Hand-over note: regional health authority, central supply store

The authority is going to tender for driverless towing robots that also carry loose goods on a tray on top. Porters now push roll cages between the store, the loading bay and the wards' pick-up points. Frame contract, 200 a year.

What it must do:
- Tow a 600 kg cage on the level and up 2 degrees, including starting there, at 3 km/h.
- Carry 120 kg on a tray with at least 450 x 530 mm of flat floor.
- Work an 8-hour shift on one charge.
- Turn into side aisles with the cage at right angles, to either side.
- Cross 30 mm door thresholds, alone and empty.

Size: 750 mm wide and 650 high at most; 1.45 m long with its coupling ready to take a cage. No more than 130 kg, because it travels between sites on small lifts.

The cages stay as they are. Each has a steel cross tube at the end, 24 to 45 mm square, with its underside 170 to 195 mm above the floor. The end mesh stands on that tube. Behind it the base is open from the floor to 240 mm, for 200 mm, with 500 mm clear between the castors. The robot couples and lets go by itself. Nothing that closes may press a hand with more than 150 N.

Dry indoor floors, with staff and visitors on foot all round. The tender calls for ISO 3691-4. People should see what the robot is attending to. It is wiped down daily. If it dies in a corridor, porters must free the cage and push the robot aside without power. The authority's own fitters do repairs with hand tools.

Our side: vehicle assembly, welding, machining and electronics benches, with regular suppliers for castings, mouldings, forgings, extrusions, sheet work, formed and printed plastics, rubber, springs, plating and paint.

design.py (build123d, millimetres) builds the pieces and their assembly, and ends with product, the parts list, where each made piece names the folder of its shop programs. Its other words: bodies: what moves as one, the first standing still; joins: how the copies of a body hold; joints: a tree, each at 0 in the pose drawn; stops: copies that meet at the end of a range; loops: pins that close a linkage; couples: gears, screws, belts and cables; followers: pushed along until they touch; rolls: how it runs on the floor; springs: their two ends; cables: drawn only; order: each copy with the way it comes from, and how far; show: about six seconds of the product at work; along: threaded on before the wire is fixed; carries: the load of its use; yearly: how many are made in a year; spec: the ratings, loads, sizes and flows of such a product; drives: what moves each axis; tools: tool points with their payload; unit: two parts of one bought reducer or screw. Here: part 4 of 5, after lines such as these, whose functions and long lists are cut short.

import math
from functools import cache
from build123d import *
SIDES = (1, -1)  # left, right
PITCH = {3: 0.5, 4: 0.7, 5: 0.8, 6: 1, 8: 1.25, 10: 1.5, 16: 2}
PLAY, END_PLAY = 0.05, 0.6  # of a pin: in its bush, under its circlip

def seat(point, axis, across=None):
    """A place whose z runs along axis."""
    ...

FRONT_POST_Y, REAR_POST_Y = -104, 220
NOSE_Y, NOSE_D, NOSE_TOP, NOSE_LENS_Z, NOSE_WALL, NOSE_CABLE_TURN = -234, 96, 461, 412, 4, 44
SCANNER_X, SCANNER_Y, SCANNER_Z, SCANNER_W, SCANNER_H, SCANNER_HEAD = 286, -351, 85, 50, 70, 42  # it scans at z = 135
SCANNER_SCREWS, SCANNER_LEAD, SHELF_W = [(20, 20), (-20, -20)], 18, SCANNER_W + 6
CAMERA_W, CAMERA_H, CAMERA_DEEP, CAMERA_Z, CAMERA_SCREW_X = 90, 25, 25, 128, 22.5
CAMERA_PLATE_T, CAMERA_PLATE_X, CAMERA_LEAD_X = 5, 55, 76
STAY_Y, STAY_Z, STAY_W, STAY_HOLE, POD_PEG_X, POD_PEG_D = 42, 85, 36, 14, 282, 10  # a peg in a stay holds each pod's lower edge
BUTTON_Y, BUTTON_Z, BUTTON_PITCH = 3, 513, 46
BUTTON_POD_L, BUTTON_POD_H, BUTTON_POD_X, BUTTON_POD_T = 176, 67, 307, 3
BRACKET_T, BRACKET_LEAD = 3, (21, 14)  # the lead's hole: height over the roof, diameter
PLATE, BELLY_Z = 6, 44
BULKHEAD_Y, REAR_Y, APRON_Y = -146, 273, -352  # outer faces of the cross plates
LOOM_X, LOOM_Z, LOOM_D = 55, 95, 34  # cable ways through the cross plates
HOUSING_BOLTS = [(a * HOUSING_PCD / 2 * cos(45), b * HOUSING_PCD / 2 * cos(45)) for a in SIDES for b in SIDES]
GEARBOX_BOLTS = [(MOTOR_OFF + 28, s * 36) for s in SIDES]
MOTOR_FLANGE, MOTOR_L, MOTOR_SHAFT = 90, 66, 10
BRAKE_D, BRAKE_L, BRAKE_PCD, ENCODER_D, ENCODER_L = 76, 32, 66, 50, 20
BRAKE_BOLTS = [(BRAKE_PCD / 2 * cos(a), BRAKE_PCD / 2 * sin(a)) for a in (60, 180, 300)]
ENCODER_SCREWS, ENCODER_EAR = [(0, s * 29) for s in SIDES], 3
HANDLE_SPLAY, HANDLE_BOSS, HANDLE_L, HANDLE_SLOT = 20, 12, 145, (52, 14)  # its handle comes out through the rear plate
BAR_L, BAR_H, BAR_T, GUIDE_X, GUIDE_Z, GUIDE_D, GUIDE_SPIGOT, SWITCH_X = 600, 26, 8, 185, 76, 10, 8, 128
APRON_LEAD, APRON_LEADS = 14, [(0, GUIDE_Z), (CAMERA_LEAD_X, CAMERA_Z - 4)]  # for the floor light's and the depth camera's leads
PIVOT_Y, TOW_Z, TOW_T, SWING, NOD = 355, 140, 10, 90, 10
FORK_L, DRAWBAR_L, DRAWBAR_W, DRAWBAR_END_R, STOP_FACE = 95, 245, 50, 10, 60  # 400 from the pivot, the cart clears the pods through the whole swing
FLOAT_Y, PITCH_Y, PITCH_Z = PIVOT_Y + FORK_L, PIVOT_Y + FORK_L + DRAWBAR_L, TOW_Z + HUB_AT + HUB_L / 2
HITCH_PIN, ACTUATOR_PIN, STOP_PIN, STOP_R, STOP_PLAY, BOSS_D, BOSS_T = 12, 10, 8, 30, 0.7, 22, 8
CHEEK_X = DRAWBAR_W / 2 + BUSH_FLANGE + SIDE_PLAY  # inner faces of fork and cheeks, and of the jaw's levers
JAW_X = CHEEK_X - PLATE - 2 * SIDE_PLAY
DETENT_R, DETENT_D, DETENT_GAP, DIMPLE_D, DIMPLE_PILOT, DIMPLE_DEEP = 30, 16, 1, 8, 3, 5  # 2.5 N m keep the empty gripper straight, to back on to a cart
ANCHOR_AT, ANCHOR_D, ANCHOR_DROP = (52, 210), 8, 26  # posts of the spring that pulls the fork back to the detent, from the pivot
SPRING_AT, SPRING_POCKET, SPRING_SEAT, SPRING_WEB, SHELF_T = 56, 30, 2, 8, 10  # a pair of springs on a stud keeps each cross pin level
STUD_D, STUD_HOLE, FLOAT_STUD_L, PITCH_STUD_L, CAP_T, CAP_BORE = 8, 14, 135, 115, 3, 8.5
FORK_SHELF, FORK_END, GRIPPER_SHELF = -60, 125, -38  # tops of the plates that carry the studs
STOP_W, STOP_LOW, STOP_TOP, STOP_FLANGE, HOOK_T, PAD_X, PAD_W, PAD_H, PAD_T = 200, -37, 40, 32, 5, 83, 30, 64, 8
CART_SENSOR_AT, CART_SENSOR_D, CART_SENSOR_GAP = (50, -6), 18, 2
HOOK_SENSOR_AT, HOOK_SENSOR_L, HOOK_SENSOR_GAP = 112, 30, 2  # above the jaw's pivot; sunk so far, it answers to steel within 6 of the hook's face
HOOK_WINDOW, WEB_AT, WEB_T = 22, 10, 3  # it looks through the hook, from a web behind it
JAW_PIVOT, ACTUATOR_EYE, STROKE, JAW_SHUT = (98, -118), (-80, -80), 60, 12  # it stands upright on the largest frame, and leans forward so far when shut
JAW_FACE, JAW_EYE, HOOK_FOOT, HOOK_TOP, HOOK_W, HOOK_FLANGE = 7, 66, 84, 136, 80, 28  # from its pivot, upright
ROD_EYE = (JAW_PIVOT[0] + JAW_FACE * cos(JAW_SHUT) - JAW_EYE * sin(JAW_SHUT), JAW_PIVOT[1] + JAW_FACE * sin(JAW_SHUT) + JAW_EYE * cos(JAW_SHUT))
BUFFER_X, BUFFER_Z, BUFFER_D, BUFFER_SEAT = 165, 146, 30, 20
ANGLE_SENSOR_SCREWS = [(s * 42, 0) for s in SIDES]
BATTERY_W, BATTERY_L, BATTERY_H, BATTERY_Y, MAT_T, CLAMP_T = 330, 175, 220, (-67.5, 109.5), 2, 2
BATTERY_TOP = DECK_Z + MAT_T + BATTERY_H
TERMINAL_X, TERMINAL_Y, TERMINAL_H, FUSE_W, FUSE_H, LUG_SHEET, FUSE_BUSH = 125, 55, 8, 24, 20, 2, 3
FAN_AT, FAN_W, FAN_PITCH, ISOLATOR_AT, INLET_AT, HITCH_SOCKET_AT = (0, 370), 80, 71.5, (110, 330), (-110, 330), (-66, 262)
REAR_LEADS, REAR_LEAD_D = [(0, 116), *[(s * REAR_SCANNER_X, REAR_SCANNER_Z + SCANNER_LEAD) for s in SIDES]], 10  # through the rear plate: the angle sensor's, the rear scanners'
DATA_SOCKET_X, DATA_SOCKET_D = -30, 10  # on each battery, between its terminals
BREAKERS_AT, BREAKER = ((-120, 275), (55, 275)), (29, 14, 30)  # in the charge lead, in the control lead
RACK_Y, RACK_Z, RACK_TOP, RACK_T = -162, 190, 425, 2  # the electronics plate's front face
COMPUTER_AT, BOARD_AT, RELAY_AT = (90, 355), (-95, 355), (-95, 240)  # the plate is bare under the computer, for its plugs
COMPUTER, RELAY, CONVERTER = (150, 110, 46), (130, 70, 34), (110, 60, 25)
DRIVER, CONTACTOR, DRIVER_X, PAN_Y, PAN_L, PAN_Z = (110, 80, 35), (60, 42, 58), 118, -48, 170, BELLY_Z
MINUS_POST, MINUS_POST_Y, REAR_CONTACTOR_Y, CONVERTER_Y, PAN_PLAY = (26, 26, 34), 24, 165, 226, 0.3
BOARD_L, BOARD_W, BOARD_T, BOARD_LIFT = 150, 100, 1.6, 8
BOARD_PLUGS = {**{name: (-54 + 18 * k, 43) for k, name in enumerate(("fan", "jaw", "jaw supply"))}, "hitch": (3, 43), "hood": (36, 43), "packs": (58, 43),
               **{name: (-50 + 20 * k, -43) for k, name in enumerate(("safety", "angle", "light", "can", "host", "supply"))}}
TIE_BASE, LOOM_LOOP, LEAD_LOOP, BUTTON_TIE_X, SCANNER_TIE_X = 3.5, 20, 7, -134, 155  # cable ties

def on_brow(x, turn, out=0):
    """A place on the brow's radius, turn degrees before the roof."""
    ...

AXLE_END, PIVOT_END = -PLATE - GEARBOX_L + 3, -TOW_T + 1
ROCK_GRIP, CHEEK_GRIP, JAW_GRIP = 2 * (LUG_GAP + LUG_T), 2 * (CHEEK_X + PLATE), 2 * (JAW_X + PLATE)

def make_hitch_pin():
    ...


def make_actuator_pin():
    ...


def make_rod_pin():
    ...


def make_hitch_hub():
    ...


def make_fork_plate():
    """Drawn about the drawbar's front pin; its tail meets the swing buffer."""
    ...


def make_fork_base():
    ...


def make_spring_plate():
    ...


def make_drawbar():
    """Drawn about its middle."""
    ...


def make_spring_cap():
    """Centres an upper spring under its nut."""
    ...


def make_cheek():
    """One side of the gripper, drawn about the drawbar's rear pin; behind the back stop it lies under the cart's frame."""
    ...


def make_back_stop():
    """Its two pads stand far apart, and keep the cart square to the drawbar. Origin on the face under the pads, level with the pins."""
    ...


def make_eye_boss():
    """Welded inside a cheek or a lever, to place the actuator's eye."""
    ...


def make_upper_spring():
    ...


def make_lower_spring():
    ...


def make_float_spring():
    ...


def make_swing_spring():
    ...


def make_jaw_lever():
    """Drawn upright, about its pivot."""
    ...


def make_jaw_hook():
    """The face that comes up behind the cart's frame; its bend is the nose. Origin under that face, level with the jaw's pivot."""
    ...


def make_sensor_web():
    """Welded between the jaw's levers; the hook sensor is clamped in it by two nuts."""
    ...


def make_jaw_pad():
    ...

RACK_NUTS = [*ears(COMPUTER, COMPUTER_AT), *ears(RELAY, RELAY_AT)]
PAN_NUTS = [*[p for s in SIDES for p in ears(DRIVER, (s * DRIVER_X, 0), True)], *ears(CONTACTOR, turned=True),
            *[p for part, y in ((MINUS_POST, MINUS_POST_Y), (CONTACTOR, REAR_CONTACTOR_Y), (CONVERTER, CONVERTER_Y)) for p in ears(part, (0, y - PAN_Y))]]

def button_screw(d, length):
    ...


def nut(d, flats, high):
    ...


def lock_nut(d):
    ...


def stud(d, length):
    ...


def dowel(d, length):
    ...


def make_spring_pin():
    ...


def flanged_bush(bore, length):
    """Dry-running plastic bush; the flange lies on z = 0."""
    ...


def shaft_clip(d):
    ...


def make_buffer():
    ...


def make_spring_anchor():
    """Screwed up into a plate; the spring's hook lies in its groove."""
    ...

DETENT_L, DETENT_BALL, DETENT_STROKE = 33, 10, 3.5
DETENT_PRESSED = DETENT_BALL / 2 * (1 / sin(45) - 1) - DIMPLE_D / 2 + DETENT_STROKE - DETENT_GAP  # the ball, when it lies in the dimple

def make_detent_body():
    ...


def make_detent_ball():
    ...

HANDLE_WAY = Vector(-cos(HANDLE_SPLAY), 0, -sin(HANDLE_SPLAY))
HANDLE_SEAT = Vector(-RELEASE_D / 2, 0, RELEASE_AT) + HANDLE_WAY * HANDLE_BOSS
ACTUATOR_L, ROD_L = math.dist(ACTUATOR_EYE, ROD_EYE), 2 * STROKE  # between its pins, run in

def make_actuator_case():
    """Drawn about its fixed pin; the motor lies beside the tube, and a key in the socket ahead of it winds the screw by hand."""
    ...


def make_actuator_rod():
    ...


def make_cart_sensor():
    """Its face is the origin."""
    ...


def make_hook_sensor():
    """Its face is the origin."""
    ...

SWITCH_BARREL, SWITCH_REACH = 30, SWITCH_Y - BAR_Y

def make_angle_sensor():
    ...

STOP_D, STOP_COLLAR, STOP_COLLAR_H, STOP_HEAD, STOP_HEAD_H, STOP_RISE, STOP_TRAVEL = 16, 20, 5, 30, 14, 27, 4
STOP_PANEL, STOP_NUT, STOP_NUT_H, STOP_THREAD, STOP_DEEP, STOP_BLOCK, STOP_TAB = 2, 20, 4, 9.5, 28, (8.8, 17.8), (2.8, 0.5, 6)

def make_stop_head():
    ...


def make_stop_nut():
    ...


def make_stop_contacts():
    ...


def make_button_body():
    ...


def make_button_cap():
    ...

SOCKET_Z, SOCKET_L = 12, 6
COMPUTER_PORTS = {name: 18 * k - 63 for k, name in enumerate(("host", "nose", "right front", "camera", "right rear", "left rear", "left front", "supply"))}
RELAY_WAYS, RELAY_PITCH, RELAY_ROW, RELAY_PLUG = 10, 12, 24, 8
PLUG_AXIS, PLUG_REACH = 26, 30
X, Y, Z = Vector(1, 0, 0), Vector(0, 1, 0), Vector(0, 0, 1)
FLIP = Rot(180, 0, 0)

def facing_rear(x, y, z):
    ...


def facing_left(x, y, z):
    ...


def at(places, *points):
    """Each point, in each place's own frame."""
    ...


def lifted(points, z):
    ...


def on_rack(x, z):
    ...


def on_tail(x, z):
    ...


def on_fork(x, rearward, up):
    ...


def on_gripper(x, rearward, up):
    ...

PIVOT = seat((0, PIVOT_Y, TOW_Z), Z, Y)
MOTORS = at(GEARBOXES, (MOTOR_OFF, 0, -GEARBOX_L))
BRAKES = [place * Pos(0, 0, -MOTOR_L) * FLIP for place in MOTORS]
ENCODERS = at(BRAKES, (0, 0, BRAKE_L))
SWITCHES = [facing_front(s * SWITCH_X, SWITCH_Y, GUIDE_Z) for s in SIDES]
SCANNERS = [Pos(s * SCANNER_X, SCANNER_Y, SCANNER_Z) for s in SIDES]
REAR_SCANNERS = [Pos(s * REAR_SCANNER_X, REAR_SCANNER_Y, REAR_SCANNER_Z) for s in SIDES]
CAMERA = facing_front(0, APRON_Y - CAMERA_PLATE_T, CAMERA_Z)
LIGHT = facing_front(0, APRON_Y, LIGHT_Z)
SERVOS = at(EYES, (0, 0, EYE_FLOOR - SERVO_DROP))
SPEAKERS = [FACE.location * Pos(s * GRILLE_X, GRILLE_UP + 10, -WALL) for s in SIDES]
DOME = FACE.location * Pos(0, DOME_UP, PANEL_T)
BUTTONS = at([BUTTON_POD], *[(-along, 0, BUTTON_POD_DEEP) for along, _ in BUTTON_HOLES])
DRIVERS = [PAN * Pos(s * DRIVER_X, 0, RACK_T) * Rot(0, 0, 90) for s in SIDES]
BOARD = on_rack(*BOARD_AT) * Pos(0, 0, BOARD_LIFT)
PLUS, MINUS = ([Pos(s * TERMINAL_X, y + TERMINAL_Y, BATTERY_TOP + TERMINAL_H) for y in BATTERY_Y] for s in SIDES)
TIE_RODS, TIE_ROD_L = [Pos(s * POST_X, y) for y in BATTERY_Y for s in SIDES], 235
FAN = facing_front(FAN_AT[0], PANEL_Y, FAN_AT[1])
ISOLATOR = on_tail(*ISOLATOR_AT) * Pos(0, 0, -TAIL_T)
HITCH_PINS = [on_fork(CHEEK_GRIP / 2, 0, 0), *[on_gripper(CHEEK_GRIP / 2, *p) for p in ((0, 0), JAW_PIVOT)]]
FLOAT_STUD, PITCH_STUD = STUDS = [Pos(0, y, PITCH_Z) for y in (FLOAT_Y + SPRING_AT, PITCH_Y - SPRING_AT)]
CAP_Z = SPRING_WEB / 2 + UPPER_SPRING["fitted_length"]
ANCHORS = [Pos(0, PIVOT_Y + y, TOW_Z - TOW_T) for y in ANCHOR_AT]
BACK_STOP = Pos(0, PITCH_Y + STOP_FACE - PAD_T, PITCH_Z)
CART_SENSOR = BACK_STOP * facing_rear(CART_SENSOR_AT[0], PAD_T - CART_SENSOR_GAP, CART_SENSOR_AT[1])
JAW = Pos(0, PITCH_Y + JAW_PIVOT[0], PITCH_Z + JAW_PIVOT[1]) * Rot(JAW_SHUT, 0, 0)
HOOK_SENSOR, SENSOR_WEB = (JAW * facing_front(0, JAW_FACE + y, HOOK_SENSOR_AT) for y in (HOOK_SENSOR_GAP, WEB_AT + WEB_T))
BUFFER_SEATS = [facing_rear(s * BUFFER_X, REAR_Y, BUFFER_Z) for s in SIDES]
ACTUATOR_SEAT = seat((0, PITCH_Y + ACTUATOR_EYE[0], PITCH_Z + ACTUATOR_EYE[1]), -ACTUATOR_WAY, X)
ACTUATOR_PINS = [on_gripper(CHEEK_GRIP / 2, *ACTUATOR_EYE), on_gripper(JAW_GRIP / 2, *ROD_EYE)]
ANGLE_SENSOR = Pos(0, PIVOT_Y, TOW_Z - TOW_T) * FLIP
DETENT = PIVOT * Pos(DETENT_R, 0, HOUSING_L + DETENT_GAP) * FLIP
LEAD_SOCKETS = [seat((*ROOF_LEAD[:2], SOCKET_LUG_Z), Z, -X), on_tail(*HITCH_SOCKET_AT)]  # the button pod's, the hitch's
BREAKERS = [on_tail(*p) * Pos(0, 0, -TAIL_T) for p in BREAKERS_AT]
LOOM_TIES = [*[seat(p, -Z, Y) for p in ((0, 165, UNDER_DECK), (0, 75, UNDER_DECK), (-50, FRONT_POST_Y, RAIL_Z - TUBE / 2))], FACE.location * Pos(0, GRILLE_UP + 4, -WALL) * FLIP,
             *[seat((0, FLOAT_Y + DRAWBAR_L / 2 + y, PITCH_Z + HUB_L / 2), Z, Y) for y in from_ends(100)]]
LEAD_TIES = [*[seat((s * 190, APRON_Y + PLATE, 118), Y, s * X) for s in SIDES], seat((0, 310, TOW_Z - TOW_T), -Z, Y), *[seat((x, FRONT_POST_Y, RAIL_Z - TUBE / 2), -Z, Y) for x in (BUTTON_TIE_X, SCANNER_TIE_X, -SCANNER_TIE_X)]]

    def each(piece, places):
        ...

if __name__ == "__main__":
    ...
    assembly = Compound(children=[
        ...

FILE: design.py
        BUTTONS[0] * make_stop_head(),  # Stop head-1
        BUTTONS[0] * Pos(0, 0, STOP_PANEL - BUTTON_POD_T) * make_stop_nut(),  # Stop nut-1
        BUTTONS[0] * make_stop_contacts(),  # Stop contacts-1
        *each(make_button_body(), BUTTONS[1:]),  # Push button
        BUTTONS[1] * make_button_cap(),  # Reset cap-1
        BUTTONS[2] * make_button_cap(),  # Start cap-1
        *each(nut(22, 25, 4), at(BUTTONS[1:], (0, 0, -BUTTON_POD_T - 4))),  # Button nut
        # towing attachment
        *each(make_buffer(), at(BUFFER_SEATS, (0, 0, BUFFER_SEAT))),  # Swing buffer
        PIVOT * Pos(0, 0, PIVOT_END - 3) * dowel(6, 3),  # Pivot magnet-1
        ANGLE_SENSOR * make_angle_sensor(),  # Angle sensor-1
        *each(button_screw(4, 12), at([ANGLE_SENSOR], *lifted(ANGLE_SENSOR_SCREWS, 4))),  # Sensor screw
        Pos(0, PIVOT_Y, PITCH_Z) * make_hitch_hub(),  # Hitch hub-1
        DETENT * make_detent_body(),  # Detent body-1
        DETENT * Pos(0, 0, -DETENT_PRESSED) * make_detent_ball(),  # Detent ball-1
        *each(make_fork_plate(), [on_fork(x, 0, 0) for x in (CHEEK_X, -CHEEK_X - PLATE)]),  # Fork plate
        FLOAT_STUD * Pos(0, 0, FORK_SHELF) * make_fork_base(),  # Fork base-1
        *each(make_spring_anchor(), ANCHORS),  # Spring anchor
        ANCHORS[0] * seat((0, ANCHOR_D / 2, -ANCHOR_DROP), Y) * make_swing_spring(),  # Swing spring-1
        Pos(0, FLOAT_Y + DRAWBAR_L / 2, PITCH_Z) * make_drawbar(),  # Drawbar-1
        *each(flanged_bush(HITCH_PIN, 15), [seat((s * DRAWBAR_W / 2, y, PITCH_Z), s * X) for y in (FLOAT_Y, PITCH_Y) for s in SIDES]),  # Pitch bush
        *each(make_spring_pin(), [on_fork(-CHEEK_GRIP / 2, STOP_R, 0), on_gripper(-CHEEK_GRIP / 2, -STOP_R, 0)]),  # Stop pin
        FLOAT_STUD * Pos(0, 0, FORK_SHELF - SHELF_T + FLOAT_STUD_L) * stud(STUD_D, FLOAT_STUD_L),  # Float stud-1
        PITCH_STUD * Pos(0, 0, GRIPPER_SHELF - SHELF_T + PITCH_STUD_L) * stud(STUD_D, PITCH_STUD_L),  # Pitch stud-1
        FLOAT_STUD * Pos(0, 0, FORK_SHELF - SPRING_SEAT) * make_float_spring(),  # Float spring-1
        PITCH_STUD * Pos(0, 0, GRIPPER_SHELF - SPRING_SEAT) * make_lower_spring(),  # Lower spring-1
        *each(make_upper_spring(), at(STUDS, (0, 0, SPRING_WEB / 2))),  # Upper spring
        *each(make_spring_cap(), at(STUDS, (0, 0, CAP_Z))),  # Spring cap
        *each(lock_nut(STUD_D), at(STUDS, (0, 0, CAP_Z + CAP_T))),  # Spring nut
        *each(make_cheek(), [on_gripper(x, 0, 0) for x in (CHEEK_X, -CHEEK_X - PLATE)]),  # Cheek
        PITCH_STUD * Pos(0, 0, GRIPPER_SHELF) * make_spring_plate(),  # Spring plate-1
        BACK_STOP * make_back_stop(),  # Back stop-1
        *each(make_jaw_pad(), [BACK_STOP * facing_rear(s * PAD_X, 0, STOP_LOW + PAD_H / 2 + 2) for s in SIDES]),  # Jaw pad
        CART_SENSOR * make_cart_sensor(),  # Cart sensor-1
        *each(nut(CART_SENSOR_D, 24, 4), at([CART_SENSOR], *[(0, 0, CART_SENSOR_GAP - PAD_T - z) for z in (0, HOOK_T + 4)])),  # Sensor nut
        *each(make_jaw_lever(), [JAW * facing_left(x, 0, 0) for x in (JAW_X, -JAW_X - PLATE)]),  # Jaw lever
        JAW * Pos(0, JAW_FACE, 0) * make_jaw_hook(),  # Jaw hook-1
        SENSOR_WEB * make_sensor_web(),  # Sensor web-1
        HOOK_SENSOR * make_hook_sensor(),  # Hook sensor-1
        *each(nut(CART_SENSOR_D, 24, 4), at([SENSOR_WEB], (0, 0, WEB_T), (0, 0, -4))),  # Sensor nut
        *each(make_eye_boss(), [on_gripper(x, *eye) for inner, eye in ((CHEEK_X, ACTUATOR_EYE), (JAW_X, ROD_EYE)) for x in (inner - BOSS_T, -inner)]),  # Eye boss
        *each(make_hitch_pin(), HITCH_PINS),  # Hitch pin
        *each(shaft_clip(HITCH_PIN), [place * Pos(0, 0, -CHEEK_GRIP - END_PLAY) * FLIP for place in HITCH_PINS]),  # Hitch circlip
        ACTUATOR_SEAT * make_actuator_case(),  # Actuator case-1
        ACTUATOR_SEAT * Pos(0, 0, -ACTUATOR_L) * make_actuator_rod(),  # Actuator rod-1
        ACTUATOR_PINS[0] * make_actuator_pin(),  # Actuator pin-1
        ACTUATOR_PINS[1] * make_rod_pin(),  # Rod pin-1
        *each(shaft_clip(ACTUATOR_PIN), [place * Pos(0, 0, -grip - END_PLAY) * FLIP for place, grip in zip(ACTUATOR_PINS, (CHEEK_GRIP, JAW_GRIP))]),  # Actuator circlip
    ])


# ---------------------------------------------------------------- what each piece is

def made(name, material, finish, **more):
    return {name: {"folder": name.lower().replace(" ", "_"), "material": material, "finish": finish, **more}}

def made_of(material, finish, *names):
    return {name: made(name, material, finish)[name] for name in names}


def unit(name, material, finish, grams, **more):
    return {"bought": name, "material": material, "finish": finish, "grams": grams, **more}


def standard(name, *pieces, **more):
    return {piece: {"bought": name, **more} for piece in pieces}


def tapped(d, points, start, end, pitch=None, male=False):
    return [{"male": male, "d": d, "pitch": pitch or PITCH[d], "from": [x, y, start], "to": [x, y, end]} for x, y in points]


def panel_nut(d, pitch, high):
    return unit(f"panel nut M{d}x{pitch}", "brass", "nickel", round(d / 4), threads=tapped(d, [(0, 0)], 0, high, pitch))


def edge_guard(hole, wall):
    return unit(f"open rubber grommet, hole {hole}, groove {wall}", "rubber EPDM", "black rubber", round(hole * (wall + 4) / 150, 1))


def breaker(amps):
    return unit(f"thermal circuit breaker 32 V {amps} A, push to reset, bush M12", "PA6", "black plastic", 20, threads=tapped(12, [(0, 0)], 0, 8, 1, True))


def clip(name, grams):
    return unit(name, "spring steel", "blackened steel", grams, flexible=True)


S235, FRAME, BLUE, DARK, BLACK, ZINC = "mild steel S235", "#2b2d30 paint", "#3fa3fa paint", "#414346 plastic", "#17181a plastic", "zinc steel"
GEARMOTOR = "brushless motor 24 V 300 W 3000 rpm with its two-stage helical gearbox 36:1, hollow shaft 25"
BRAKE, ENCODER = "spring-applied brake 2 N m, 24 V 15 W, bore 10, 76 x 32, with a latching hand release and its monitor switch", "optical kit encoder 5 V, 1000 pulses, bore 10"
WHEEL, CASTOR = "polyurethane drive wheel 200 x 50, cast iron, bore 25 with keyway, 850 kg", "swivel castor, top plate 100 x 85, 100 x 32 polyurethane, 150 kg"
ACTUATOR = "electric linear actuator 24 V 2 A (0.15 A unloaded), 2000 N, 8 mm/s, stroke 60, self-locking, with end switches, potentiometer and hand drive"
SERVO = "hobby servo micro 13 g, 5 V, metal gears, 270 deg, 0.18 N m"
SCANNER = "laser scanner 50 x 50 x 70, 270 deg, 20 m, 24 V 4 W: Ethernet, eight sets of warning and protective fields (to 3 m), three two-channel field-select inputs, two self-testing outputs"
DEPTH_CAMERA, NAVIGATOR = "stereo depth camera 90 x 25 x 25, USB 5 V 3 W", "fanless navigation computer 12 V 25 W, with Wi-Fi antennas"
LIMIT_SWITCH, STOP_BUTTON = "plunger limit switch M12, 2 NC, 24 V 5 A, 5.5 mm overtravel", "emergency stop button 16 mm, 30 mm head, twist release, 2 NC"
SPEAKER, BALL_PLUNGER = "small loudspeaker 40 x 5.5, 8 ohm, 1 W", "ball plunger M16 x 33, socket, steel, 50 to 110 N"
PUSH_BUTTON, EXHAUST, MAIN_SWITCH = "push button 22 mm, momentary, 1 NO, 24 V", "axial fan 80 x 80 x 25, 24 V 2.4 W, 64 m3/h", "battery main switch 48 V 100 A"

PIECES = {
    **made_of(S235, FRAME, "Deck plate", "Side plate", "Bulkhead", "Rear plate", "Spine", "Rocker lug", "Apron", "Scanner shelf", "Pod bracket", "Tow plate", "Gusset", "Foot bar", "Post", "Side rail",
              "Front rail", "Rear rail", "Socket lug", "Pod stay", "Bumper stop", "Scanner bracket", "Buffer seat", "Hitch hub", "Fork plate", "Fork base", "Cheek", "Back stop", "Spring plate", "Eye boss", "Jaw lever", "Jaw hook", "Sensor web"),
    **made("Drawbar", "aluminium 6061-T6", "aluminium"),
    **made_of("acetal (POM)", "black plastic", "Guide bush", "Climbing skid"),
    **made("Castor beam", "structural steel S355", FRAME),
    **made("Bumper bar", "structural steel S355", ZINC),
    **made_of(S235, ZINC, "End cap", "Battery clamp", "Ballast plate", "Spring cap", "Inner spacer", "Outer spacer"),
    **made_of("steel C45", "blackened steel", "Bearing housing", "Pivot housing", "Axle", "Pivot shaft"),
    **made_of("steel C45", ZINC, "Rocker pin", "Hitch pin", "Bumper pin"),
    **made_of("alloy steel 42CrMo4", ZINC, "Actuator pin", "Rod pin"),  # from hardened and tempered bar
    **made_of("spring steel", "spring steel", "Bumper spring", "Upper spring", "Lower spring", "Float spring", "Swing spring"),
    **made_of("aluminium 5052-H32", "aluminium", "Drive pan", "Electronics plate", "Camera plate"),
    **made("Rear panel", "steel DC01", FRAME),
    **made("Button bracket", S235, BLUE),
    **made_of("stainless steel 304", "stainless steel", "Tray", "Tray peg", "Tray spacer"),
    **made_of("rubber NBR", "black rubber", "Stop pad", "Jaw pad", "Battery mat"),
    **made_of("ABS", BLUE, "Hood", "Left flank", "Right flank"),
    **made_of("ABS", DARK, "Base cover", "Bumper skin", "Left pod", "Right pod"),
    **made_of("PA12", "#414346 paint", "Left slot liner", "Right slot liner"),
    **made_of("PA12", "#17181a paint", "Button pod", "Eye bezel"),
    **made("Nose", "PA12", "#303236 paint"),
    **made_of("PA12", "white plastic", "Eye plate", "Pod peg"),
    **made("Eye window", "acrylic", "clear"),
    **made("Dome", "resin", "#26282b plastic"),
    **made("Face panel", "acrylic", BLACK),
    **made("Iris", "acrylic", "#1141a8 plastic"),
    **made("IO board", "FR4", "green"),
    **standard("BEARING 6205", "Outer ring", "Inner ring"),  # 6205-2RS, sealed and greased for life
    # Screws without a lock nut or washer get thread-locker, or a nylon patch next to plastics; they are listed as plain screws
    **standard("ISO4762 M10x20", "End screw"), **standard("ISO4762 M8x40", "Plus screw"), **standard("ISO4762 M8x30", "Housing screw"), **standard("ISO4762 M8x22", "Pivot screw"),
    **standard("ISO4762 M8x20", "Castor screw"), **standard("ISO4762 M8x18", "Gearbox screw"), **standard("ISO4762 M8x16", "Minus screw", "Spacer screw"), **standard("ISO4762 M6x16", "Foot screw"),
    **standard("ISO4762 M4x40", "Brake screw"), **standard("ISO4762 M3x12", "Scanner screw"), **standard("ISO4762 M3x8", "Encoder screw"),
    **standard("ISO7380 M6x20", "Skid screw", "Panel screw", finish="blackened steel"),
    **standard("ISO7380 M5x20", "Roof screw"), **standard("ISO7380 M5x16", "Rack screw", "Tail screw"), **standard("ISO7380 M5x12", "Pan screw"), **standard("ISO7380 M5x10", "Cover screw"), **standard("ISO7380 M4x16", "Light screw"),
    **standard("ISO7380 M4x12", "Sensor screw", "Camera plate screw", "Fan screw"), **standard("ISO7380 M4x10", "Main switch screw", "Button pod screw"), **standard("ISO7380 M4x8", "Unit screw"),
    **standard("ISO7380 M3x10", "Camera screw"), **standard("ISO7380 M3x6", "Board screw"), **standard("TAPPING 2.2x6.5", "Servo screw"), **standard("ISO4026 M4x6", "Peg screw"),
    **standard("ISO7040 M8", "Castor nut", "Spring nut"), **standard("ISO7040 M6", "Tie nut", "Panel nut"), **standard("ISO10511 M4", "Fan nut"),
    **standard("CLINCH M5", "Pan nut"), **standard("CLINCH M4", "Unit nut"), **standard("DIN6799 8", "Guide circlip"),
    **standard("STANDOFF M3x10", "Board standoff"), **standard("INSERT M4x6", "Pod insert"), **standard(f"ROD M6x{TIE_ROD_L}", "Tie rod"),
    **standard(f"ROD M8x{FLOAT_STUD_L}", "Float stud"), **standard(f"ROD M8x{PITCH_STUD_L}", "Pitch stud"),
    **standard("MAGNET 6x3", "Pivot magnet"),  # magnetised across its diameter
    "End lock washer": unit("wedge-lock washer pair M10, 10.7 x 16.6 x 2.5", "hardened steel", ZINC, 2.4),
    "Terminal washer": unit("spring lock washer M8, DIN 127 B", "spring steel", ZINC, 1.8),
    "Cover washer": unit("large washer ISO 7093 M5", "steel", ZINC, 1.2),
    **dict.fromkeys(("Panel washer", "Skid washer"), unit("large washer ISO 7093 M6", "steel", "blackened steel", 3)),
    "Rivet nut": unit("blind rivet nut M5, flat head, sheet 0.5-3, steel", ZINC, ZINC, 1.96, threads=tapped(5, [(0, 0)], -6.5, -12)),
    "Tube plug": unit("short end plug for tube 30 x 30 x 2", "polyethylene", "black plastic", 3),
    "Stop pin": unit("slotted spring pin ISO 8752 8 x 65", "spring steel", "blackened steel", 15),
    "Key": unit("parallel key DIN 6885 A 8 x 7 x 25", "steel C45", "steel", 10),
    "Bore circlip": clip("internal circlip DIN 472 52 x 2", 8),
    "Shaft circlip": clip("external circlip DIN 471 25 x 1.2", 2),
    "Rocker circlip": clip("external circlip DIN 471 16 x 1", 0.7),
    "Hitch circlip": clip("external circlip DIN 471 12 x 1", 0.5),
    "Actuator circlip": clip("external circlip DIN 471 10 x 1", 0.3),
    "Beam bush": unit("flanged plastic bush 16 x 18 x 12", "PA6", "grey plastic", 1.3),
    "Pitch bush": unit("flanged plastic bush 12 x 14 x 15", "PA6", "grey plastic", 1.1),
    "Guide sleeve": unit("spacer sleeve 14.2 x 20 x 9", "PA6", "white plastic", 1.6),
    "Spring anchor": unit("anchor post for an extension spring, M8, 8 x 31, grooved", "steel", ZINC, 19, threads=tapped(8, [(0, 0)], 0, SHELF_T - 1, male=True)),
    "Swing buffer": unit("rubber buffer 30 x 30, stud M8 x 20", "rubber NR", "black rubber", 42, threads=tapped(8, [(0, 0)], 0, -20, male=True)),
    "Release handle": unit("handle bar 8 x 145 with ball knob, stud M6", "steel", "red plastic", 64, threads=tapped(6, [(0, 0)], 0, -10, male=True)),
    "Loom tie": unit("cable tie 150 long on a stick-on base 19 x 19", "PA6", "black plastic", 1.6),
    "Lead tie": unit("cable tie 100 long on a stick-on base 19 x 19", "PA6", "black plastic", 1.3),
    "Detent body": unit(BALL_PLUNGER, "mild steel", "blackened steel", 39.5, threads=tapped(DETENT_D, [(0, 0)], -DETENT_L, 0, male=True)),
    "Detent ball": unit(BALL_PLUNGER, "hardened steel", "hardened steel", 4.1),
    "Stay grommet": edge_guard(STAY_HOLE, PLATE), "Loom grommet": edge_guard(LOOM_D, PLATE), "Apron grommet": edge_guard(APRON_LEAD, PLATE), "Rear grommet": edge_guard(REAR_LEAD_D, PLATE),
    "Pod grommet": edge_guard(BRACKET_LEAD[1], BRACKET_T),
    "Switch nut": panel_nut(12, 1, 3), "Breaker nut": panel_nut(12, 1, 3), "Lead socket nut": panel_nut(16, 1.5, 3), "Sensor nut": panel_nut(CART_SENSOR_D, 1, 4), "Socket nut": panel_nut(20, 1, 3), "Button nut": panel_nut(22, 1, 4),
    "Lead socket": unit("keyed panel connector M12, 8 contacts, 30 V 2 A, bush M16", "brass", "nickel", 22, threads=[*tapped(16, [(0, 0)], 0, -14, 1.5, True), *tapped(12, [(0, 0)], 4, 14, 1, True)]),
    "Lead plug": unit("keyed angled cable connector M12, 8 contacts, 30 V 2 A", "PA6", "black plastic", 16, threads=tapped(12, [(0, 0)], 5, 14, 1)),
    "Cart sensor": unit("inductive proximity switch M18 x 50, 24 V, reach 8", "brass", "nickel", 50, threads=tapped(CART_SENSOR_D, [(0, 0)], -1, -42, 1, True)),
    "Hook sensor": unit("inductive proximity switch M18 x 30, 24 V, reach 8", "brass", "nickel", 35, threads=tapped(CART_SENSOR_D, [(0, 0)], -1, 1 - HOOK_SENSOR_L, 1, True)),
    "Wheel centre": unit(WHEEL, "cast iron", "dark grey paint", 2600),
    "Tyre": unit(WHEEL, "polyurethane", "#3a3b3a rubber", 500),
    "Gearbox case": unit(GEARMOTOR, "aluminium", "aluminium", 1400, threads=tapped(8, [*HOUSING_BOLTS, *GEARBOX_BOLTS], 0, -15)),
    "Output gear": unit(GEARMOTOR, "steel", "steel", 950),
    "Layshaft": unit(GEARMOTOR, "steel", "steel", 290),
    "Motor housing": unit(GEARMOTOR, "aluminium", "black paint", 550, threads=tapped(4, BRAKE_BOLTS, -MOTOR_L, 10 - MOTOR_L)),
    "Motor stator": unit(GEARMOTOR, "steel", "copper", 850),
    "Motor rotor": unit(GEARMOTOR, "steel", "steel", 500),
    "Brake coil": unit(BRAKE, "steel", ZINC, 600, threads=tapped(3, ENCODER_SCREWS, BRAKE_L, BRAKE_L - 8)),
    "Release ring": unit(BRAKE, "steel", ZINC, 120, threads=[{"male": False, "d": 6, "pitch": PITCH[6], "from": list(HANDLE_SEAT), "to": list(HANDLE_SEAT - HANDLE_WAY * HANDLE_BOSS)}]),
    "Brake disc": unit(BRAKE, "steel", "dark grey", 53),
    "Encoder case": unit(ENCODER, "PC", "black plastic", 30),
    "Encoder disc": unit(ENCODER, "aluminium", "aluminium", 6),
    "Castor plate": unit(CASTOR, "steel", ZINC, 295),
    "Castor fork": unit(CASTOR, "steel", ZINC, 304),
    "Castor wheel": unit(CASTOR, "rubber", "grey", 198),
    "Actuator case": unit(ACTUATOR, "aluminium", "aluminium", 800),
    "Actuator rod": unit(ACTUATOR, "stainless steel", "stainless steel", 150),
    "Servo case": unit(SERVO, "ABS", "black plastic", 12),
    "Servo output": unit(SERVO, "brass", "brass", 1),
    "Laser scanner": unit(SCANNER, "PC", "#1d1a18 plastic", 130, threads=tapped(3, SCANNER_SCREWS, 0, 8)),
    "Depth camera": unit(DEPTH_CAMERA, "aluminium", "aluminium", 66, threads=tapped(3, [(s * CAMERA_SCREW_X, 0) for s in SIDES], 0, 6)),
    "Camera front": unit(DEPTH_CAMERA, "glass", "black", 4),
    "Camera lens": unit(DEPTH_CAMERA, "glass", "#8a9896", 0.5),
    "Nose camera": unit("board camera 16 x 16, USB 5 V 1 W", "PC", "black plastic", 6),
    "Dome sensor": unit("infrared receiver module 5 V", "FR4", "black plastic", 2),
    "Speaker basket": unit(SPEAKER, ZINC, ZINC, 10.3),
    "Speaker cone": unit(SPEAKER, "paper", "black", 0.32, flexible=True),
    "Speaker gasket": unit(SPEAKER, "grey board", "grey", 0.18),
    "Speaker terminals": unit(SPEAKER, "FR4", "green", 0.07),
    "Floor light": unit("green LED strip in aluminium channel 480 x 12 x 8, 24 V 5 W", "aluminium", "#18d018 plastic", 70),
    "Bumper switch": unit(LIMIT_SWITCH, "PBT-GF30", "black plastic", 45, threads=tapped(12, [(0, 0)], 0, SWITCH_BARREL, 1, True)),
    "Switch plunger": unit(LIMIT_SWITCH, "stainless steel", "stainless steel", 6),
    "Angle sensor": unit("magnetic angle sensor 5 V, 360 deg", "PBT-GF30", "black plastic", 25),
    "Stop button": unit(STOP_BUTTON, "PA6", "#e8b020 plastic", 5, threads=tapped(STOP_D, [(0, 0)], -STOP_THREAD, -0.5, 1, True)),
    "Stop nut": unit(STOP_BUTTON, "PA6", "grey plastic", 1.5, threads=tapped(STOP_D, [(0, 0)], -STOP_PANEL - STOP_NUT_H, -STOP_PANEL, 1)),
    "Stop contacts": unit(STOP_BUTTON, "PA6", "grey plastic", 5),
    "Stop head": unit(STOP_BUTTON, "PA6", "#e8323c plastic", 6),
    "Push button": unit(PUSH_BUTTON, "PA6", "#2a2b2d plastic", 22, threads=tapped(22, [(0, 0)], 0, -14, 1, True)),
    "Reset cap": unit(PUSH_BUTTON, "PA6", "#f0d040 plastic", 2),
    "Start cap": unit(PUSH_BUTTON, "PA6", "#3a3b3d plastic", 2),
    "Battery": unit("LiFePO4 battery 25.6 V 50 Ah, 330 x 175 x 220, with protection, thermistor and a charge gauge on CAN", "ABS", "#33363b plastic", 12700,
                    threads=tapped(8, [(s * TERMINAL_X, TERMINAL_Y) for s in SIDES], BATTERY_H + TERMINAL_H, BATTERY_H - TERMINAL_H)),
    "Battery fuse": unit("battery terminal fuse 58 V 40 A", "ceramic", "red plastic", 35),
    "Fuse bush": unit("insulating shoulder washer M8, 18 x 3", "phenolic laminate", "brown plastic", 1),
    "Plus lug": unit("cable lug 10 mm2, M10", "copper", "tin", 10),
    "Minus lug": unit("cable lug 10 mm2, M8", "copper", "tin", 9),
    "Terminal cap": unit("push-on cap for a terminal fuse", "rubber EPDM", "red rubber", 8),
    "Minus post": unit("insulated junction post M8, 48 V 100 A", "PA6", "black plastic", 45),
    "Charge breaker": breaker(25), "Control breaker": breaker(10),
    "Computer": unit(NAVIGATOR, "aluminium", "dark grey paint", 1000),
    "Antenna": unit(NAVIGATOR, "ABS", "black plastic", 5),
    "Safety relay": unit("programmable safety relay 24 V 6 W: twelve two-channel inputs, safe speed and direction of two axes, three two-channel field-select outputs, "
                         "four pairs of force-guided contacts, contactor monitoring, automatic restart or manual reset by input", "PA6", "yellow plastic", 320),
    "Converter": unit("DC-DC converter, 18-36 V to 24 V 8 A and 12 V 5 A, fused outlets", "aluminium", "aluminium", 320),
    "Motor driver": unit("brushless motor driver 24 V 16 A, 32 A peak, CAN, with precharge and two torque-off inputs", "aluminium", "#2850a0 paint", 380),
    "Contactor": unit("DC contactor 80 A with a mirror contact, coil 24 V 6 W", "PA6", "grey plastic", 350),
    "Fan frame": unit(EXHAUST, "PBT-GF30", "black plastic", 44),
    "Fan rotor": unit(EXHAUST, "PBT-GF30", "dark grey plastic", 30),
    "Fan guard": unit("wire finger guard for an 80 mm fan", "steel", "chrome", 15),
    "Main switch": unit(MAIN_SWITCH, "PA6", "black plastic", 150, threads=tapped(4, [(-s * 22, s * 22) for s in SIDES], 0, -10)),
    "Main switch knob": unit(MAIN_SWITCH, "PA6", "red plastic", 8),
    "Charge socket": unit("round panel socket M20, female, 30 V: two 20 A contacts and two pilot contacts", "zinc", "nickel", 25, threads=tapped(20, [(0, 0)], 0, -12, 1, True)),
}


# ---------------------------------------------------------------- cables
# Supply rails
#   24 V battery rail: two 25.6 V 50 Ah packs in parallel, each behind a 40 A terminal fuse, through the main switch; 10 mm2, 70 A peak.
#   Both packs, both drivers and the converter return to the minus post. The frame carries no current, and the mains charger is a separate unit.
#   Charge lead: socket, 25 A breaker, battery side of the main switch; 4 mm2, 17 A. The plug's pilot contacts drop the safety relay.
#   24 V drive rail: from the battery rail through two 80 A contactors in series to both motor drivers; 10 mm2, 16 A each, 32 A peak.
#   Control lead: main switch, 10 A breaker, converter; 1.5 mm2. Its fused outlets: 24 V 8 A to safety relay, IO board and computer (for the
#   scanners), 12 V 5 A to the computer. 5 V (3 A) and 3.3 V rails: made on the IO board. From the converter on, each cable holds its own return.
#   Gauge: each pack counts its charge and reports it on the CAN bus. Towing 600 kg all the time draws about 280 W, so 8 h leave 12% in the packs.
#   At 12% the robot takes no new job, and at 10% it parks by its charger.
# Stop circuit
#   Inputs of the safety relay, two channels each: stop button, both bumper switches, the brakes' release monitors, the charge plug's pilot, the
#   protective fields of all four scanners, a gripped cart (cart sensor and hook sensor), and each wheel's speed (encoder and Hall sensors).
#   Its four pairs of contacts feed: both contactors' coils (their mirror contacts must be shut for a reset); the drivers' torque-off inputs; the brake
#   coils, straight from the converter, so that no motor can keep them lifted; and the jaw's bridge on the IO board.
#   Emergency stop (stop button, bumper, brake release, charge plug, a speed over its limit): all four pairs open, and only the yellow button resets them.
#   Protective stop (a field): the drivers brake, watched by the relay, which then takes the torque off and lets the brakes fall. The contactors stay in, and
#   the robot goes on by itself 2 s after the field is clear. Longer warning fields slow it down first, so that a shorter protective field applies.
#   After a stop the computer stays on and the jaw stays as it is. Without power, two handles at the rear free the brakes and a hexagon key winds the jaw.
# Fields. The relay alone chooses them, by the wheels' speed and direction, over the scanners' field-select inputs; the computer has no say.
#   Forward, only the front pair counts. Sized for the worst stop: 600 kg unbraked, empty tray, no ballast, 2 deg downhill, friction 0.6, 1% drag. The tyres then
#   give 350 N, or 0.24 m/s2, after 0.15 s of rolling free; each field is that way and a tenth, and 0.25 m for the scanner's error and a foot.
#       speed up to, m/s       0.1    0.3    0.6    0.85 (the limit)
#       stops in, m            0.06   0.28   0.94   1.77
#       field past bumper, m   0.35   0.6    1.3    2.2
#   Backward, only the rear pair counts, so the robot can back away from what blocks it. Up to 0.3 m/s (the limit) the field is as wide as the robot and
#   reaches 0.6 m past the open jaw; it also counts in a turn on the spot without a cart. Up to 0.1 m/s the coupling field applies: 1 m to each side as far
#   as the pads, and on under the cart's frame, 400 wide between its castors, to 0.35 m past the jaw. Both leave out a strip 160 wide along the hitch, so
#   that the robot backs only with its hitch straight. The jaw has power only at a standstill, with the coupling field clear.
#   Beside the pods lies a wedge that no scanner sees: the wheels' speeds may differ by 0.25 m/s at most, so that no flank swings out faster than 0.3 m/s.
#   While the black button is held, the fields are overridden, and the hand controller moves the robot at 0.1 m/s at most.
# Loads, and what reaches them
#   Wheel motors and encoders: each side's driver, on the IO board's CAN bus; each encoder's lead forks to the relay. The driver's torque-off cable also
#   brings the 24 V from which it charges its capacitors before the contactors close, and takes the Hall signals and its call for the brake to the relay.
#   Scanners (each cable forks: Ethernet and 24 V to the computer, field outputs and field selection to the relay), depth camera and nose camera (USB): computer.
#   IO board: floor light, fan, hitch angle sensor, both packs' gauges; eye servos, speakers and dome sensor through the hood's one plug; jaw actuator, its
#   potentiometer, the cart sensor and the hook sensor through the hitch plug. It hands both sensors' lines on to the relay.
#   Jaw: a gate on the board holds the bridge to 0.28 A (75 N at the hook; 150 N if none of it went into friction) unless both sensors see steel, so that no
#   finger fits on either side of the cart's frame. Only then does the stroke run on to 2 A, and count as a grip. A jaw that stalls before that opens again.

def lead(d, colour, *points):
    """A cable through points on the frame; a point on another body is (body, point)."""
    marks = [(p[0], Vector(p[1])) if isinstance(p, tuple) and isinstance(p[0], str) else ("frame", Vector(p)) for p in points]
    spots = [p for _, p in marks]
    steps = [(b - a).normalized() for a, b in zip(spots, spots[1:])]
    ways = [(a + b).normalized() for a, b in zip([steps[0], *steps], [*steps, steps[-1]])]
    return {"d": d, "finish": f"{colour} rubber", "through": [[body, [round(v, 1) for v in p], [round(v, 2) for v in way]] for (body, p), way in zip(marks, ways)]}


def ribbon(colours, *points):
    """Thin cores side by side, one of each colour."""
    return [lead(1.4, colour, *[Vector(p) + 1.4 * (k - (len(colours) - 1) / 2) * X for p in points]) for k, colour in enumerate(colours)]


def spot(place, *point):
    return (place * Pos(*point)).position


def port(place, unit, x, side=-1, run=16):
    """From a socket of a cased unit, straight out."""
    return [spot(place, x, side * (unit[1] / 2 + SOCKET_L + k), SOCKET_Z) for k in (0, run)]


def plug(name, rise=28):
    """From a socket on the IO board, straight out."""
    return [spot(BOARD, *BOARD_PLUGS[name], BOARD_T + k) for k in (0, rise)]


def computer(name):
    start, out = port(on_rack(*COMPUTER_AT), COMPUTER, COMPUTER_PORTS[name], run=6)
    return [start, out, out + Vector(0, -24, -14)]


def relay(way, row):
    """From a terminal of the safety relay, straight out."""
    return [spot(on_rack(*RELAY_AT), (way - (RELAY_WAYS - 1) / 2) * RELAY_PITCH, row * RELAY_ROW, RELAY[2] + RELAY_PLUG + k) for k in (0, 18)]


def driver(side, along, run=16):
    """A socket on the inner side of a motor driver."""
    return port(DRIVERS[side < 0], DRIVER, along, side, run)


def over_beam(x):
    """From behind the apron, up ahead of the castor beam and back over it."""
    return [(x, -322, 132), (x, -302, 156), (x, -299, 194), (x, -262, 222)]


def down_to_bay(x, z=LOOM_Z):
    """From the electronics plate down ahead of the deck and through the bulkhead."""
    return [(x, -200, 200), (x, -175, 182), (x, -170, 135), (x, -160, z + 6), (x, -143, z), (x, -122, z)]


def relay_to_bay(way, row, x, z):
    start, out = relay(way, row)
    return [start, out, Vector((out.X + x) / 2, out.Y - 6, 200), *down_to_bay(x, z)[1:]]


def over_batteries(x, z=424):
    """Forward, through a tie under the front rail and over the electronics plate."""
    return [(x, 190, z), (x, 20, z), (x, FRONT_POST_Y + 8, z), (x, FRONT_POST_Y - 8, z), (x, -160, z + 9), (x, -196, z + 4)]


def tied(tie, loop, across=0, out=0):
    return [spot(tie, along, across, TIE_BASE + loop / 2 + out) for along in (8, -8)]


def under_deck(across, out):
    return [point for tie in LOOM_TIES[:2] for point in tied(tie, LOOM_LOOP, across, out)]


def hood_loop(shift):
    """From the tie in the hood, a loop that lets the hood rise clear before its plugs are pulled."""
    return [Vector(p) + shift * Z for p in (*tied(LOOM_TIES[3], LOOM_LOOP)[::-1], (50, -314, 222), (120, -290, 212), (165, -244, 222), (148, -228, 258), (80, -240, 270))]


def along_drawbar(across):
    """From the gripper over the drawbar, round the studs, and in a loop over the pivot to the hitch plug."""
    return [("gripper", (-30 - across, PITCH_Y - 32, PITCH_Z + 30)), ("drawbar", (-20, PITCH_Y - SPRING_AT, PITCH_Z + 30 + across)),
            *[("drawbar", point) for tie in LOOM_TIES[4:] for point in tied(tie, LOOM_LOOP, across)], ("drawbar", (-21, FLOAT_Y + SPRING_AT, PITCH_Z + 30 + across)),
            ("fork", (-16, FLOAT_Y - 20, PITCH_Z + 42 + across)), (-30, PIVOT_Y + 14, 256 + across), (-88, PIVOT_Y, 260 + across), (-124, 300, 262), *angled_plug(1)[::-1]]


def angled_plug(n):
    return [spot(LEAD_SOCKETS[n], PLUG_REACH + k, 0, PLUG_AXIS) for k in (0, 12)]


def breaker_tab(n, side):
    """Out of a breaker's left or right end."""
    return [spot(BREAKERS[n], -side * (BREAKER[0] / 2 + k), 0, -22) for k in (0, 8)]


PLUS_LUGS, MINUS_LUGS = [spot(p, 0, 29, FUSE_H + 5) for p in PLUS], [spot(p, 0, 29, 5) for p in MINUS]
SWITCH_IN, SWITCH_OUT = (spot(ISOLATOR, 0, s * 38, -16) for s in SIDES)
LINE_STUD, LOAD_STUD = (Vector(0, PAN_Y + s * 16, PAN_Z + RACK_T + CONTACTOR[2]) for s in SIDES)
MINUS_STUD, INLET = Vector(0, MINUS_POST_Y, PAN_Z + RACK_T + MINUS_POST[2]), spot(on_tail(*INLET_AT), 0, 0, -18)
REAR_LINE_STUD, REAR_LOAD_STUD = (Vector(s * 16, REAR_CONTACTOR_Y, PAN_Z + RACK_T + CONTACTOR[2]) for s in SIDES)
CONVERTER_OUT, CONVERTER_IN = (port(Pos(0, CONVERTER_Y, PAN_Z + RACK_T), CONVERTER, s * 43, run=14) for s in SIDES)
SUPPLY_FORK, HOOD_TIE, HITCH_SOCKET = Vector(44, -182, 215), tied(LOOM_TIES[3], LOOM_LOOP)[1], [spot(LEAD_SOCKETS[1], 0, 0, -k) for k in (14, 22)]
SCANNER_FORKS, REAR_FORKS = [(s * 92, -298, 192) for s in SIDES], [(s * SCANNER_TIE_X, -196, 434) for s in SIDES]
ENCODER_FORKS, DATA_FORK = [(s * 31, 48, 104) for s in SIDES], (-49, -50, 419)
DATA_SOCKETS = [Vector(DATA_SOCKET_X, y + TERMINAL_Y, BATTERY_TOP + TERMINAL_H) for y in BATTERY_Y]
HANDS = ((1, "left", 1), (2, "right", -1))  # copy number, name, side
SENSOR_FORK = ("gripper", (46, PITCH_Y - 18, PITCH_Z + 16))

CABLES = [
    # battery and drive rails
    lead(7, "red", PLUS_LUGS[0], (122, 50, 420), (100, 130, 424), (98, 195, 420), (106, 217, 394), SWITCH_IN),
    lead(7, "red", PLUS_LUGS[1], (121, 208, 423), (96, 220, 421), (64, 206, 418), (54, 172, 414), (76, 158, 410), (88, 192, 404), (102, 216, 394), SWITCH_IN),  # slack, to stand the rear panel off
    lead(7, "red", SWITCH_OUT, (114, 219, 262), (148, 219, 232), (140, 220, 198), (84, 226, 186), (38, 228, 168), (22, 204, 140), REAR_LINE_STUD + Vector(1, 8, 20), REAR_LINE_STUD),
    lead(7, "red", REAR_LOAD_STUD, REAR_LOAD_STUD + Vector(0, -6, 20), (-4, 118, 144), *under_deck(4, -2.5)[2:], (4, 0, 148), LINE_STUD + 16 * Z, LINE_STUD),
    lead(7, "black", MINUS_LUGS[0], (-122, 45, 408), (-105, 110, 420), (-100, 192, 416), (-80, 216, 385), (-70, 219, 250), (-34, 232, 190), (-8, 234, 160), (-1, 206, 145), *under_deck(-1, 4.5), (0, 40, 128), MINUS_STUD + Vector(0, 4, 18), MINUS_STUD),
    lead(7, "black", MINUS_LUGS[1], (-123, 205, 401), (-100, 218, 378), (-82, 219, 250), (-48, 222, 194), (-18, 224, 166), (-6, 202, 152), *under_deck(-4, -2.5), (-5, 30, 134), MINUS_STUD + Vector(-2, -3, 18), MINUS_STUD),
    *[lead(7, "black", MINUS_STUD, MINUS_STUD + Vector(s * 12, -8, 12), (s * 29, -8, 90), (s * 40, -26, 72), *driver(s, 20)[::-1]) for s in SIDES],
    *[lead(7, "red", LOAD_STUD, LOAD_STUD + Vector(s * 10, -1, 14), (s * 32, -67, 108), (s * 40, -68, 74), *driver(s, -20)[::-1]) for s in SIDES],
    # the packs' gauges
    lead(4, "violet", DATA_SOCKETS[1], DATA_SOCKETS[1] + 10 * Z, (-36, 144, 422), (-50, 100, 417), (-50, 20, 417), DATA_FORK),
    lead(4, "violet", DATA_SOCKETS[0], DATA_SOCKETS[0] + 10 * Z, (-38, -28, 420), DATA_FORK),
    lead(4, "violet", DATA_FORK, *over_batteries(-50, 419)[2:], (-40, -210, 412), *plug("packs")[::-1]),
    # charging
    lead(5, "red", INLET, (-120, 207, 326), (-148, 209, 302), *breaker_tab(0, -1)[::-1]),
    lead(5, "red", *breaker_tab(0, 1), (-78, 204, 286), (-40, 201, 312), (40, 202, 318), (66, 208, 372), (92, 216, 384), SWITCH_IN),
    lead(5, "black", INLET, (-118, 207, 338), (-134, 214, 366), (-132, 212, 394), MINUS_LUGS[1]),
    lead(3, "yellow", INLET, (-102, 207, 336), (-70, 204, 372), (-56, 203, 412), *over_batteries(-48, 428), (-84, -226, 390), (-128, -230, 300), *relay(1, 1)[::-1]),
    # motors, brakes, encoders
    *[lead(7, "orange", spot(MOTORS[s < 0], 53, 0, -37), (s * 98, 30, 100), (s * 62, 12, 96), (s * 46, -2, 72), *driver(s, 40)[::-1]) for s in SIDES],
    *[lead(4, "red", *relay_to_bay(4.5 + s * 1.5, -1, s * LOOM_X + s * 4, LOOM_Z + 8), (s * 56, -80, 102), (s * 52, -20, 106), (s * 46, 40, 102), spot(BRAKES[s < 0], BRAKE_D / 2, 0, BRAKE_L - 5)) for s in SIDES],
    *[lead(4, "yellow", *relay_to_bay(4.5 + s * 0.5, -1, s * LOOM_X - s * 4, LOOM_Z + 8), (s * 48, -84, 92), (s * 46, -54, 70), *driver(s, 0, 12)[::-1]) for s in SIDES],
    *[lead(4, "grey", spot(ENCODERS[s < 0], ENCODER_D / 2 + 7.5, 0, ENCODER_L / 2), ENCODER_FORKS[s < 0], (s * 70, 22, 122), (s * 150, 4, 104), (s * 180, -6, 76), *port(DRIVERS[s < 0], DRIVER, 40, -s, 10)[::-1]) for s in SIDES],
    *[lead(4, "grey", *relay_to_bay(4.5 + s * 2.5, -1, s * (LOOM_X + 9), LOOM_Z - 7), (s * 66, -84, 98), (s * 62, -24, 112), (s * 50, 20, 116), ENCODER_FORKS[s < 0]) for s in SIDES],
    # control supply, stop circuit, buses
    lead(4, "red", SWITCH_OUT, (96, 217, 280), *breaker_tab(1, 1)[::-1]),
    lead(4, "red", *breaker_tab(1, -1), (22, 210, 246), (8, 214, 180), (-30, 212, 130), (-42, 172, 96), (-43, 164, 68), *CONVERTER_IN[::-1]),
    lead(4, "black", *CONVERTER_IN, (-38, 148, 56), (-16, 128, 58), (-8, 80, 62), (-8, 50, 88), MINUS_STUD + Vector(-3, 8, 16), MINUS_STUD),
    lead(7, "red", *CONVERTER_OUT, (38, 146, 56), (16, 126, 60), (12, 90, 62), (26, 40, 70), (32, -10, 112), (38, -50, 128), (50, -100, 100), *down_to_bay(LOOM_X, LOOM_Z - 4)[:0:-1], SUPPLY_FORK),
    lead(4, "red", SUPPLY_FORK, (80, -186, 236), (142, -180, 252), *port(on_rack(*COMPUTER_AT), COMPUTER, COMPUTER_PORTS["supply"])[::-1]),
    lead(4, "red", SUPPLY_FORK, (24, -196, 250), (-14, -214, 296), *plug("supply")[::-1]),
    lead(4, "red", SUPPLY_FORK, (18, -204, 240), (-18, -230, 260), *relay(9, 1)[::-1]),
    lead(5, "yellow", *relay_to_bay(6, 1, -LOOM_X - 7, LOOM_Z), (-30, -104, 84), (-8, -94, 80), (-8, PAN_Y - CONTACTOR[0] / 2, 80)),
    lead(4, "yellow", (-8, PAN_Y + CONTACTOR[0] / 2, 66), (-10, -6, 66), (-22, 14, 68), (-20, 50, 68), (-4, 100, 72), (-4, REAR_CONTACTOR_Y - CONTACTOR[1] / 2, 76)),
    lead(4, "yellow", *relay(5, 1), (-116, -226, 296), *plug("safety")[::-1]),
    lead(4, "yellow", *relay(4, 1), (-106, -232, 296), (-112, -220, 380), *plug("jaw supply")[::-1]),
    lead(4, "violet", *plug("can"), (-40, -214, 270), *down_to_bay(-48), (-50, -100, 74), *driver(-1, -40)[::-1]),
    lead(4, "violet", *driver(-1, -40), (-36, -104, 60), (36, -104, 60), *driver(1, -40)[::-1]),
    lead(4, "grey", *plug("host"), (-20, -212, 286), *computer("host")[::-1]),
    lead(6, "black", spot(BUTTONS[0], 0, -6.6, -STOP_DEEP - STOP_TAB[2]), (-266, 28, 499), (-268, 7, 492), (-260, BUTTON_Y, 491), (-250, BUTTON_Y, 491), (-218, BUTTON_Y - 14, 488), *angled_plug(0)[::-1]),
    lead(6, "yellow", *[spot(LEAD_SOCKETS[0], 0, 0, -k) for k in (14, 22)], (-145, -16, 428), (-138, -60, 429), *over_batteries(BUTTON_TIE_X, 430)[2:], (-172, -222, 380), (-156, -232, 300), *relay(0, 1)[::-1]),
    *[lead(3, "yellow", spot(place, 0, 0, -32), spot(place, -4, -6, -42), (-262, BUTTON_Y, 492), (-250, BUTTON_Y, 491)) for place in BUTTONS[1:]],
    *[lead(4, "yellow", spot(SWITCHES[s < 0], 0, 8.75, -12), (s * 126, -329, 108), (s * 104, -316, 134), (s * 80, -302, 160), (s * 70, -298, 192), (s * 60 - 55, -256, 208), *relay(4 + s * 4, -1)[::-1]) for s in SIDES],
    # sensors at the front
    *[lead(5, "green", spot(SCANNERS[s < 0], -s * SCANNER_W / 2, 14, SCANNER_LEAD), (s * 228, -338, 110), *tied(LEAD_TIES[s < 0], LEAD_LOOP), (s * 150, -337, 126), (s * 112, -318, 142), (s * 98, -302, 162), SCANNER_FORKS[s < 0]) for s in SIDES],
    *[lead(5, "green", SCANNER_FORKS[s < 0], (s * 86 + 8, -282, 216), (s * 50 + 50, -250, 235), *computer(f"{hand} front")[::-1]) for _, hand, s in HANDS],
    *[lead(4, "yellow", SCANNER_FORKS[s < 0], (s * 66 - 46, -268, 218), *relay(5 + s * 4, -1)[::-1]) for s in SIDES],
    lead(4, "black", spot(CAMERA, CAMERA_W / 2, 0, 16), (62, -370, 127), (CAMERA_LEAD_X - 1, -362, 124), (CAMERA_LEAD_X, -346, 124), *over_beam(60), *computer("camera")[::-1]),
    lead(3, "black", spot(LIGHT, 0, 6, 6), (0, -359, 69), (0, -352, GUIDE_Z), (0, -342, GUIDE_Z), (-20, -328, 90), *over_beam(-52), (-90, -222, 290), *plug("light")[::-1]),
    # the face
    *[core for servo, s in zip(SERVOS, SIDES) for core in ribbon(("brown", "red", "orange"), spot(servo, 5, 0, -18.5), spot(servo, 5, 0, -30), (s * 36 - 26, -270, 268), (-26, -308, 238), HOOD_TIE)],

    *[core for speaker, s in zip(SPEAKERS, SIDES) for core in ribbon(("black", "red"), spot(speaker, 0, -12.4, -4.3), spot(speaker, 0, -12, -22), (s * 50 - 34, -298, 222), (-28, -316, 226), HOOD_TIE)],
    lead(3, "grey", spot(DOME, 0, 0, 0), spot(DOME, 0, 0, -22), (-22, -296, 250), (-26, -316, 234), HOOD_TIE),
    lead(7, "grey", *hood_loop(-2), (10, -242, 326), (-40, -224, 388), *plug("hood")[::-1]),
    lead(3, "black", (0, NOSE_Y - NOSE_D / 2 + 15, NOSE_LENS_Z + 4), (0, -257, 424), spot(on_brow(0, NOSE_CABLE_TURN), 0, 0, 10), spot(on_brow(0, NOSE_CABLE_TURN), 0, 0, -14), (0, -244, 350), (-16, -276, 276), (-30, -312, 240),
         *hood_loop(4), *computer("nose")[::-1]),
    # the rear
    *ribbon(("black", "red"), spot(FAN, 0, FAN_W / 2 - 0.2, 14), (-6, 216, 422), *over_batteries(-44), (-130, -214, 412), *plug("fan")[::-1]),
    lead(4, "grey", spot(ANGLE_SENSOR, 0, 18, 7), *tied(LEAD_TIES[2], LEAD_LOOP), *[(0, REAR_Y + k, REAR_LEADS[0][1]) for k in (4, -10)], (-16, 236, 100), (-34, 192, 90), (-38, 146, 72), (-14, 122, 68), (-14, 80, 66), (-32, 20, 62), (-34, -90, 100),
         *down_to_bay(-LOOM_X, LOOM_Z - 8)[:0:-1], (-64, -228, 196), (-94, -236, 250), (-116, -216, 296), *plug("angle")[::-1]),
    *[lead(5, "green", *[spot(REAR_SCANNERS[s < 0], 0, -SCANNER_W / 2 - k, SCANNER_LEAD) for k in (0, 12, 22)], (s * 152, 248, 86), (s * 134, 247, 136), (s * 134, 246, 174), (s * 156, 234, 212), (s * 159, 226, 260), (s * 158, 222, 390),
           *over_batteries(s * SCANNER_TIE_X, 430)) for s in SIDES],
    *[lead(5, "green", REAR_FORKS[s < 0], (s * 100 + 30, -238, 404), (s * 20 + 90, -234, 310), *computer(f"{hand} rear")[::-1]) for _, hand, s in HANDS],
    *[lead(4, "yellow", REAR_FORKS[s < 0], (s * 130 - 20, -224, 412), (s * 90 - 50, -244, 372), (s * 24 - 110, -244, 306), *relay(2.5 + s * 0.5, 1)[::-1]) for s in SIDES],
    *[lead(4, "black", *HITCH_SOCKET, (x - 6, 207, 284), (x - 2, 207, 330), (x, 208, 402), *over_batteries(x, z), (BOARD_AT[0] + BOARD_PLUGS[name][0] + 8, -216, 414), *plug(name)[::-1]) for name, x, z in (("jaw", -56, 422), ("hitch", -53, 427))],
    lead(5, "black", *[("actuator", spot(ACTUATOR_SEAT, *p)) for p in ((0, -36, -104), (-4, -34, -116))], *[("gripper", (x, PITCH_Y + u, PITCH_Z + w)) for x, u, w in ((-22, 38, -88), (-39, 22, -76), (-40, -8, -44), (-41, -18, 12))],
         *along_drawbar(-3)),
    lead(4, "black", *[("gripper", spot(CART_SENSOR, 0, 0, -k)) for k in (50, 60)], SENSOR_FORK, *[("gripper", (x, PITCH_Y + u, PITCH_Z + w)) for x, u, w in ((22, -16, 31), (-10, -15, 32))],
         *along_drawbar(3)),
    lead(3, "black", *[("jaw", spot(HOOK_SENSOR, 0, -CART_SENSOR_D / 2 - k, 6 - HOOK_SENSOR_L)) for k in (0, 10)], *[("jaw", spot(JAW, *p)) for p in ((6, 26, 54), (10, 10, 22))],
         *[("gripper", (x, PITCH_Y + u, PITCH_Z + w)) for x, u, w in ((14, 72, -100), (22, 38, -88), (39, 22, -76), (40, -10, -44), (42, -20, -6))], SENSOR_FORK),
]


# ---------------------------------------------------------------- how it moves and goes together

def copies(*names):
    """"Pin-2" is one copy, ("Pin", 1, 2) several, ("Pin", range(1, 9)) a run."""
    return [name if isinstance(name, str) else f"{name[0]}-{n}" for name in names for n in ([0] if isinstance(name, str) else name[1] if isinstance(name[1], range) else name[1:])]


def first(name, count):
    return name, range(1, count + 1)


def put(way, travel, *names, **more):
    return {"put": copies(*names), "from": list(way), "travel": travel, **more}


def lead_in(path, *names):
    return {"put": copies(*names), "path": [list(move) for move in path]}


def group(name, start, *steps):
    return {"group": name, "steps": [{"put": copies(*start)}, *steps]}


def joined(how, first_copy, *others):
    return [[first_copy, other, how] for other in copies(*others)]


def hinge(name, on, moves, point, axis, **more):
    return {"name": name, "type": "hinge", "on": on, "moves": moves, "at": list(point), "axis": list(axis), **more}


def slide(name, on, moves, point, axis, travel, **more):
    return {**hinge(name, on, moves, point, axis, range=[0, travel], **more), "type": "slide"}


def pitch_point(rearward, up):
    return [0, PITCH_Y + rearward, PITCH_Z + up]


HOUSING_COPIES = {1: "Bearing housing-1", 2: "Bearing housing-2", 3: "Pivot housing-1"}
ON_PAN, ON_RACK = range(1, len(PAN_NUTS) + 1), range(len(PAN_NUTS) + 1, len(PAN_NUTS) + len(RACK_NUTS) + 1)  # unit nuts and screws


def turning_parts(n, shaft_copy, keys):
    return [shaft_copy, ("Inner ring", 2 * n - 1, 2 * n), ("Inner spacer", n), ("Shaft circlip", n), ("Key", *keys), ("End cap", n), ("End lock washer", n), ("End screw", n)]
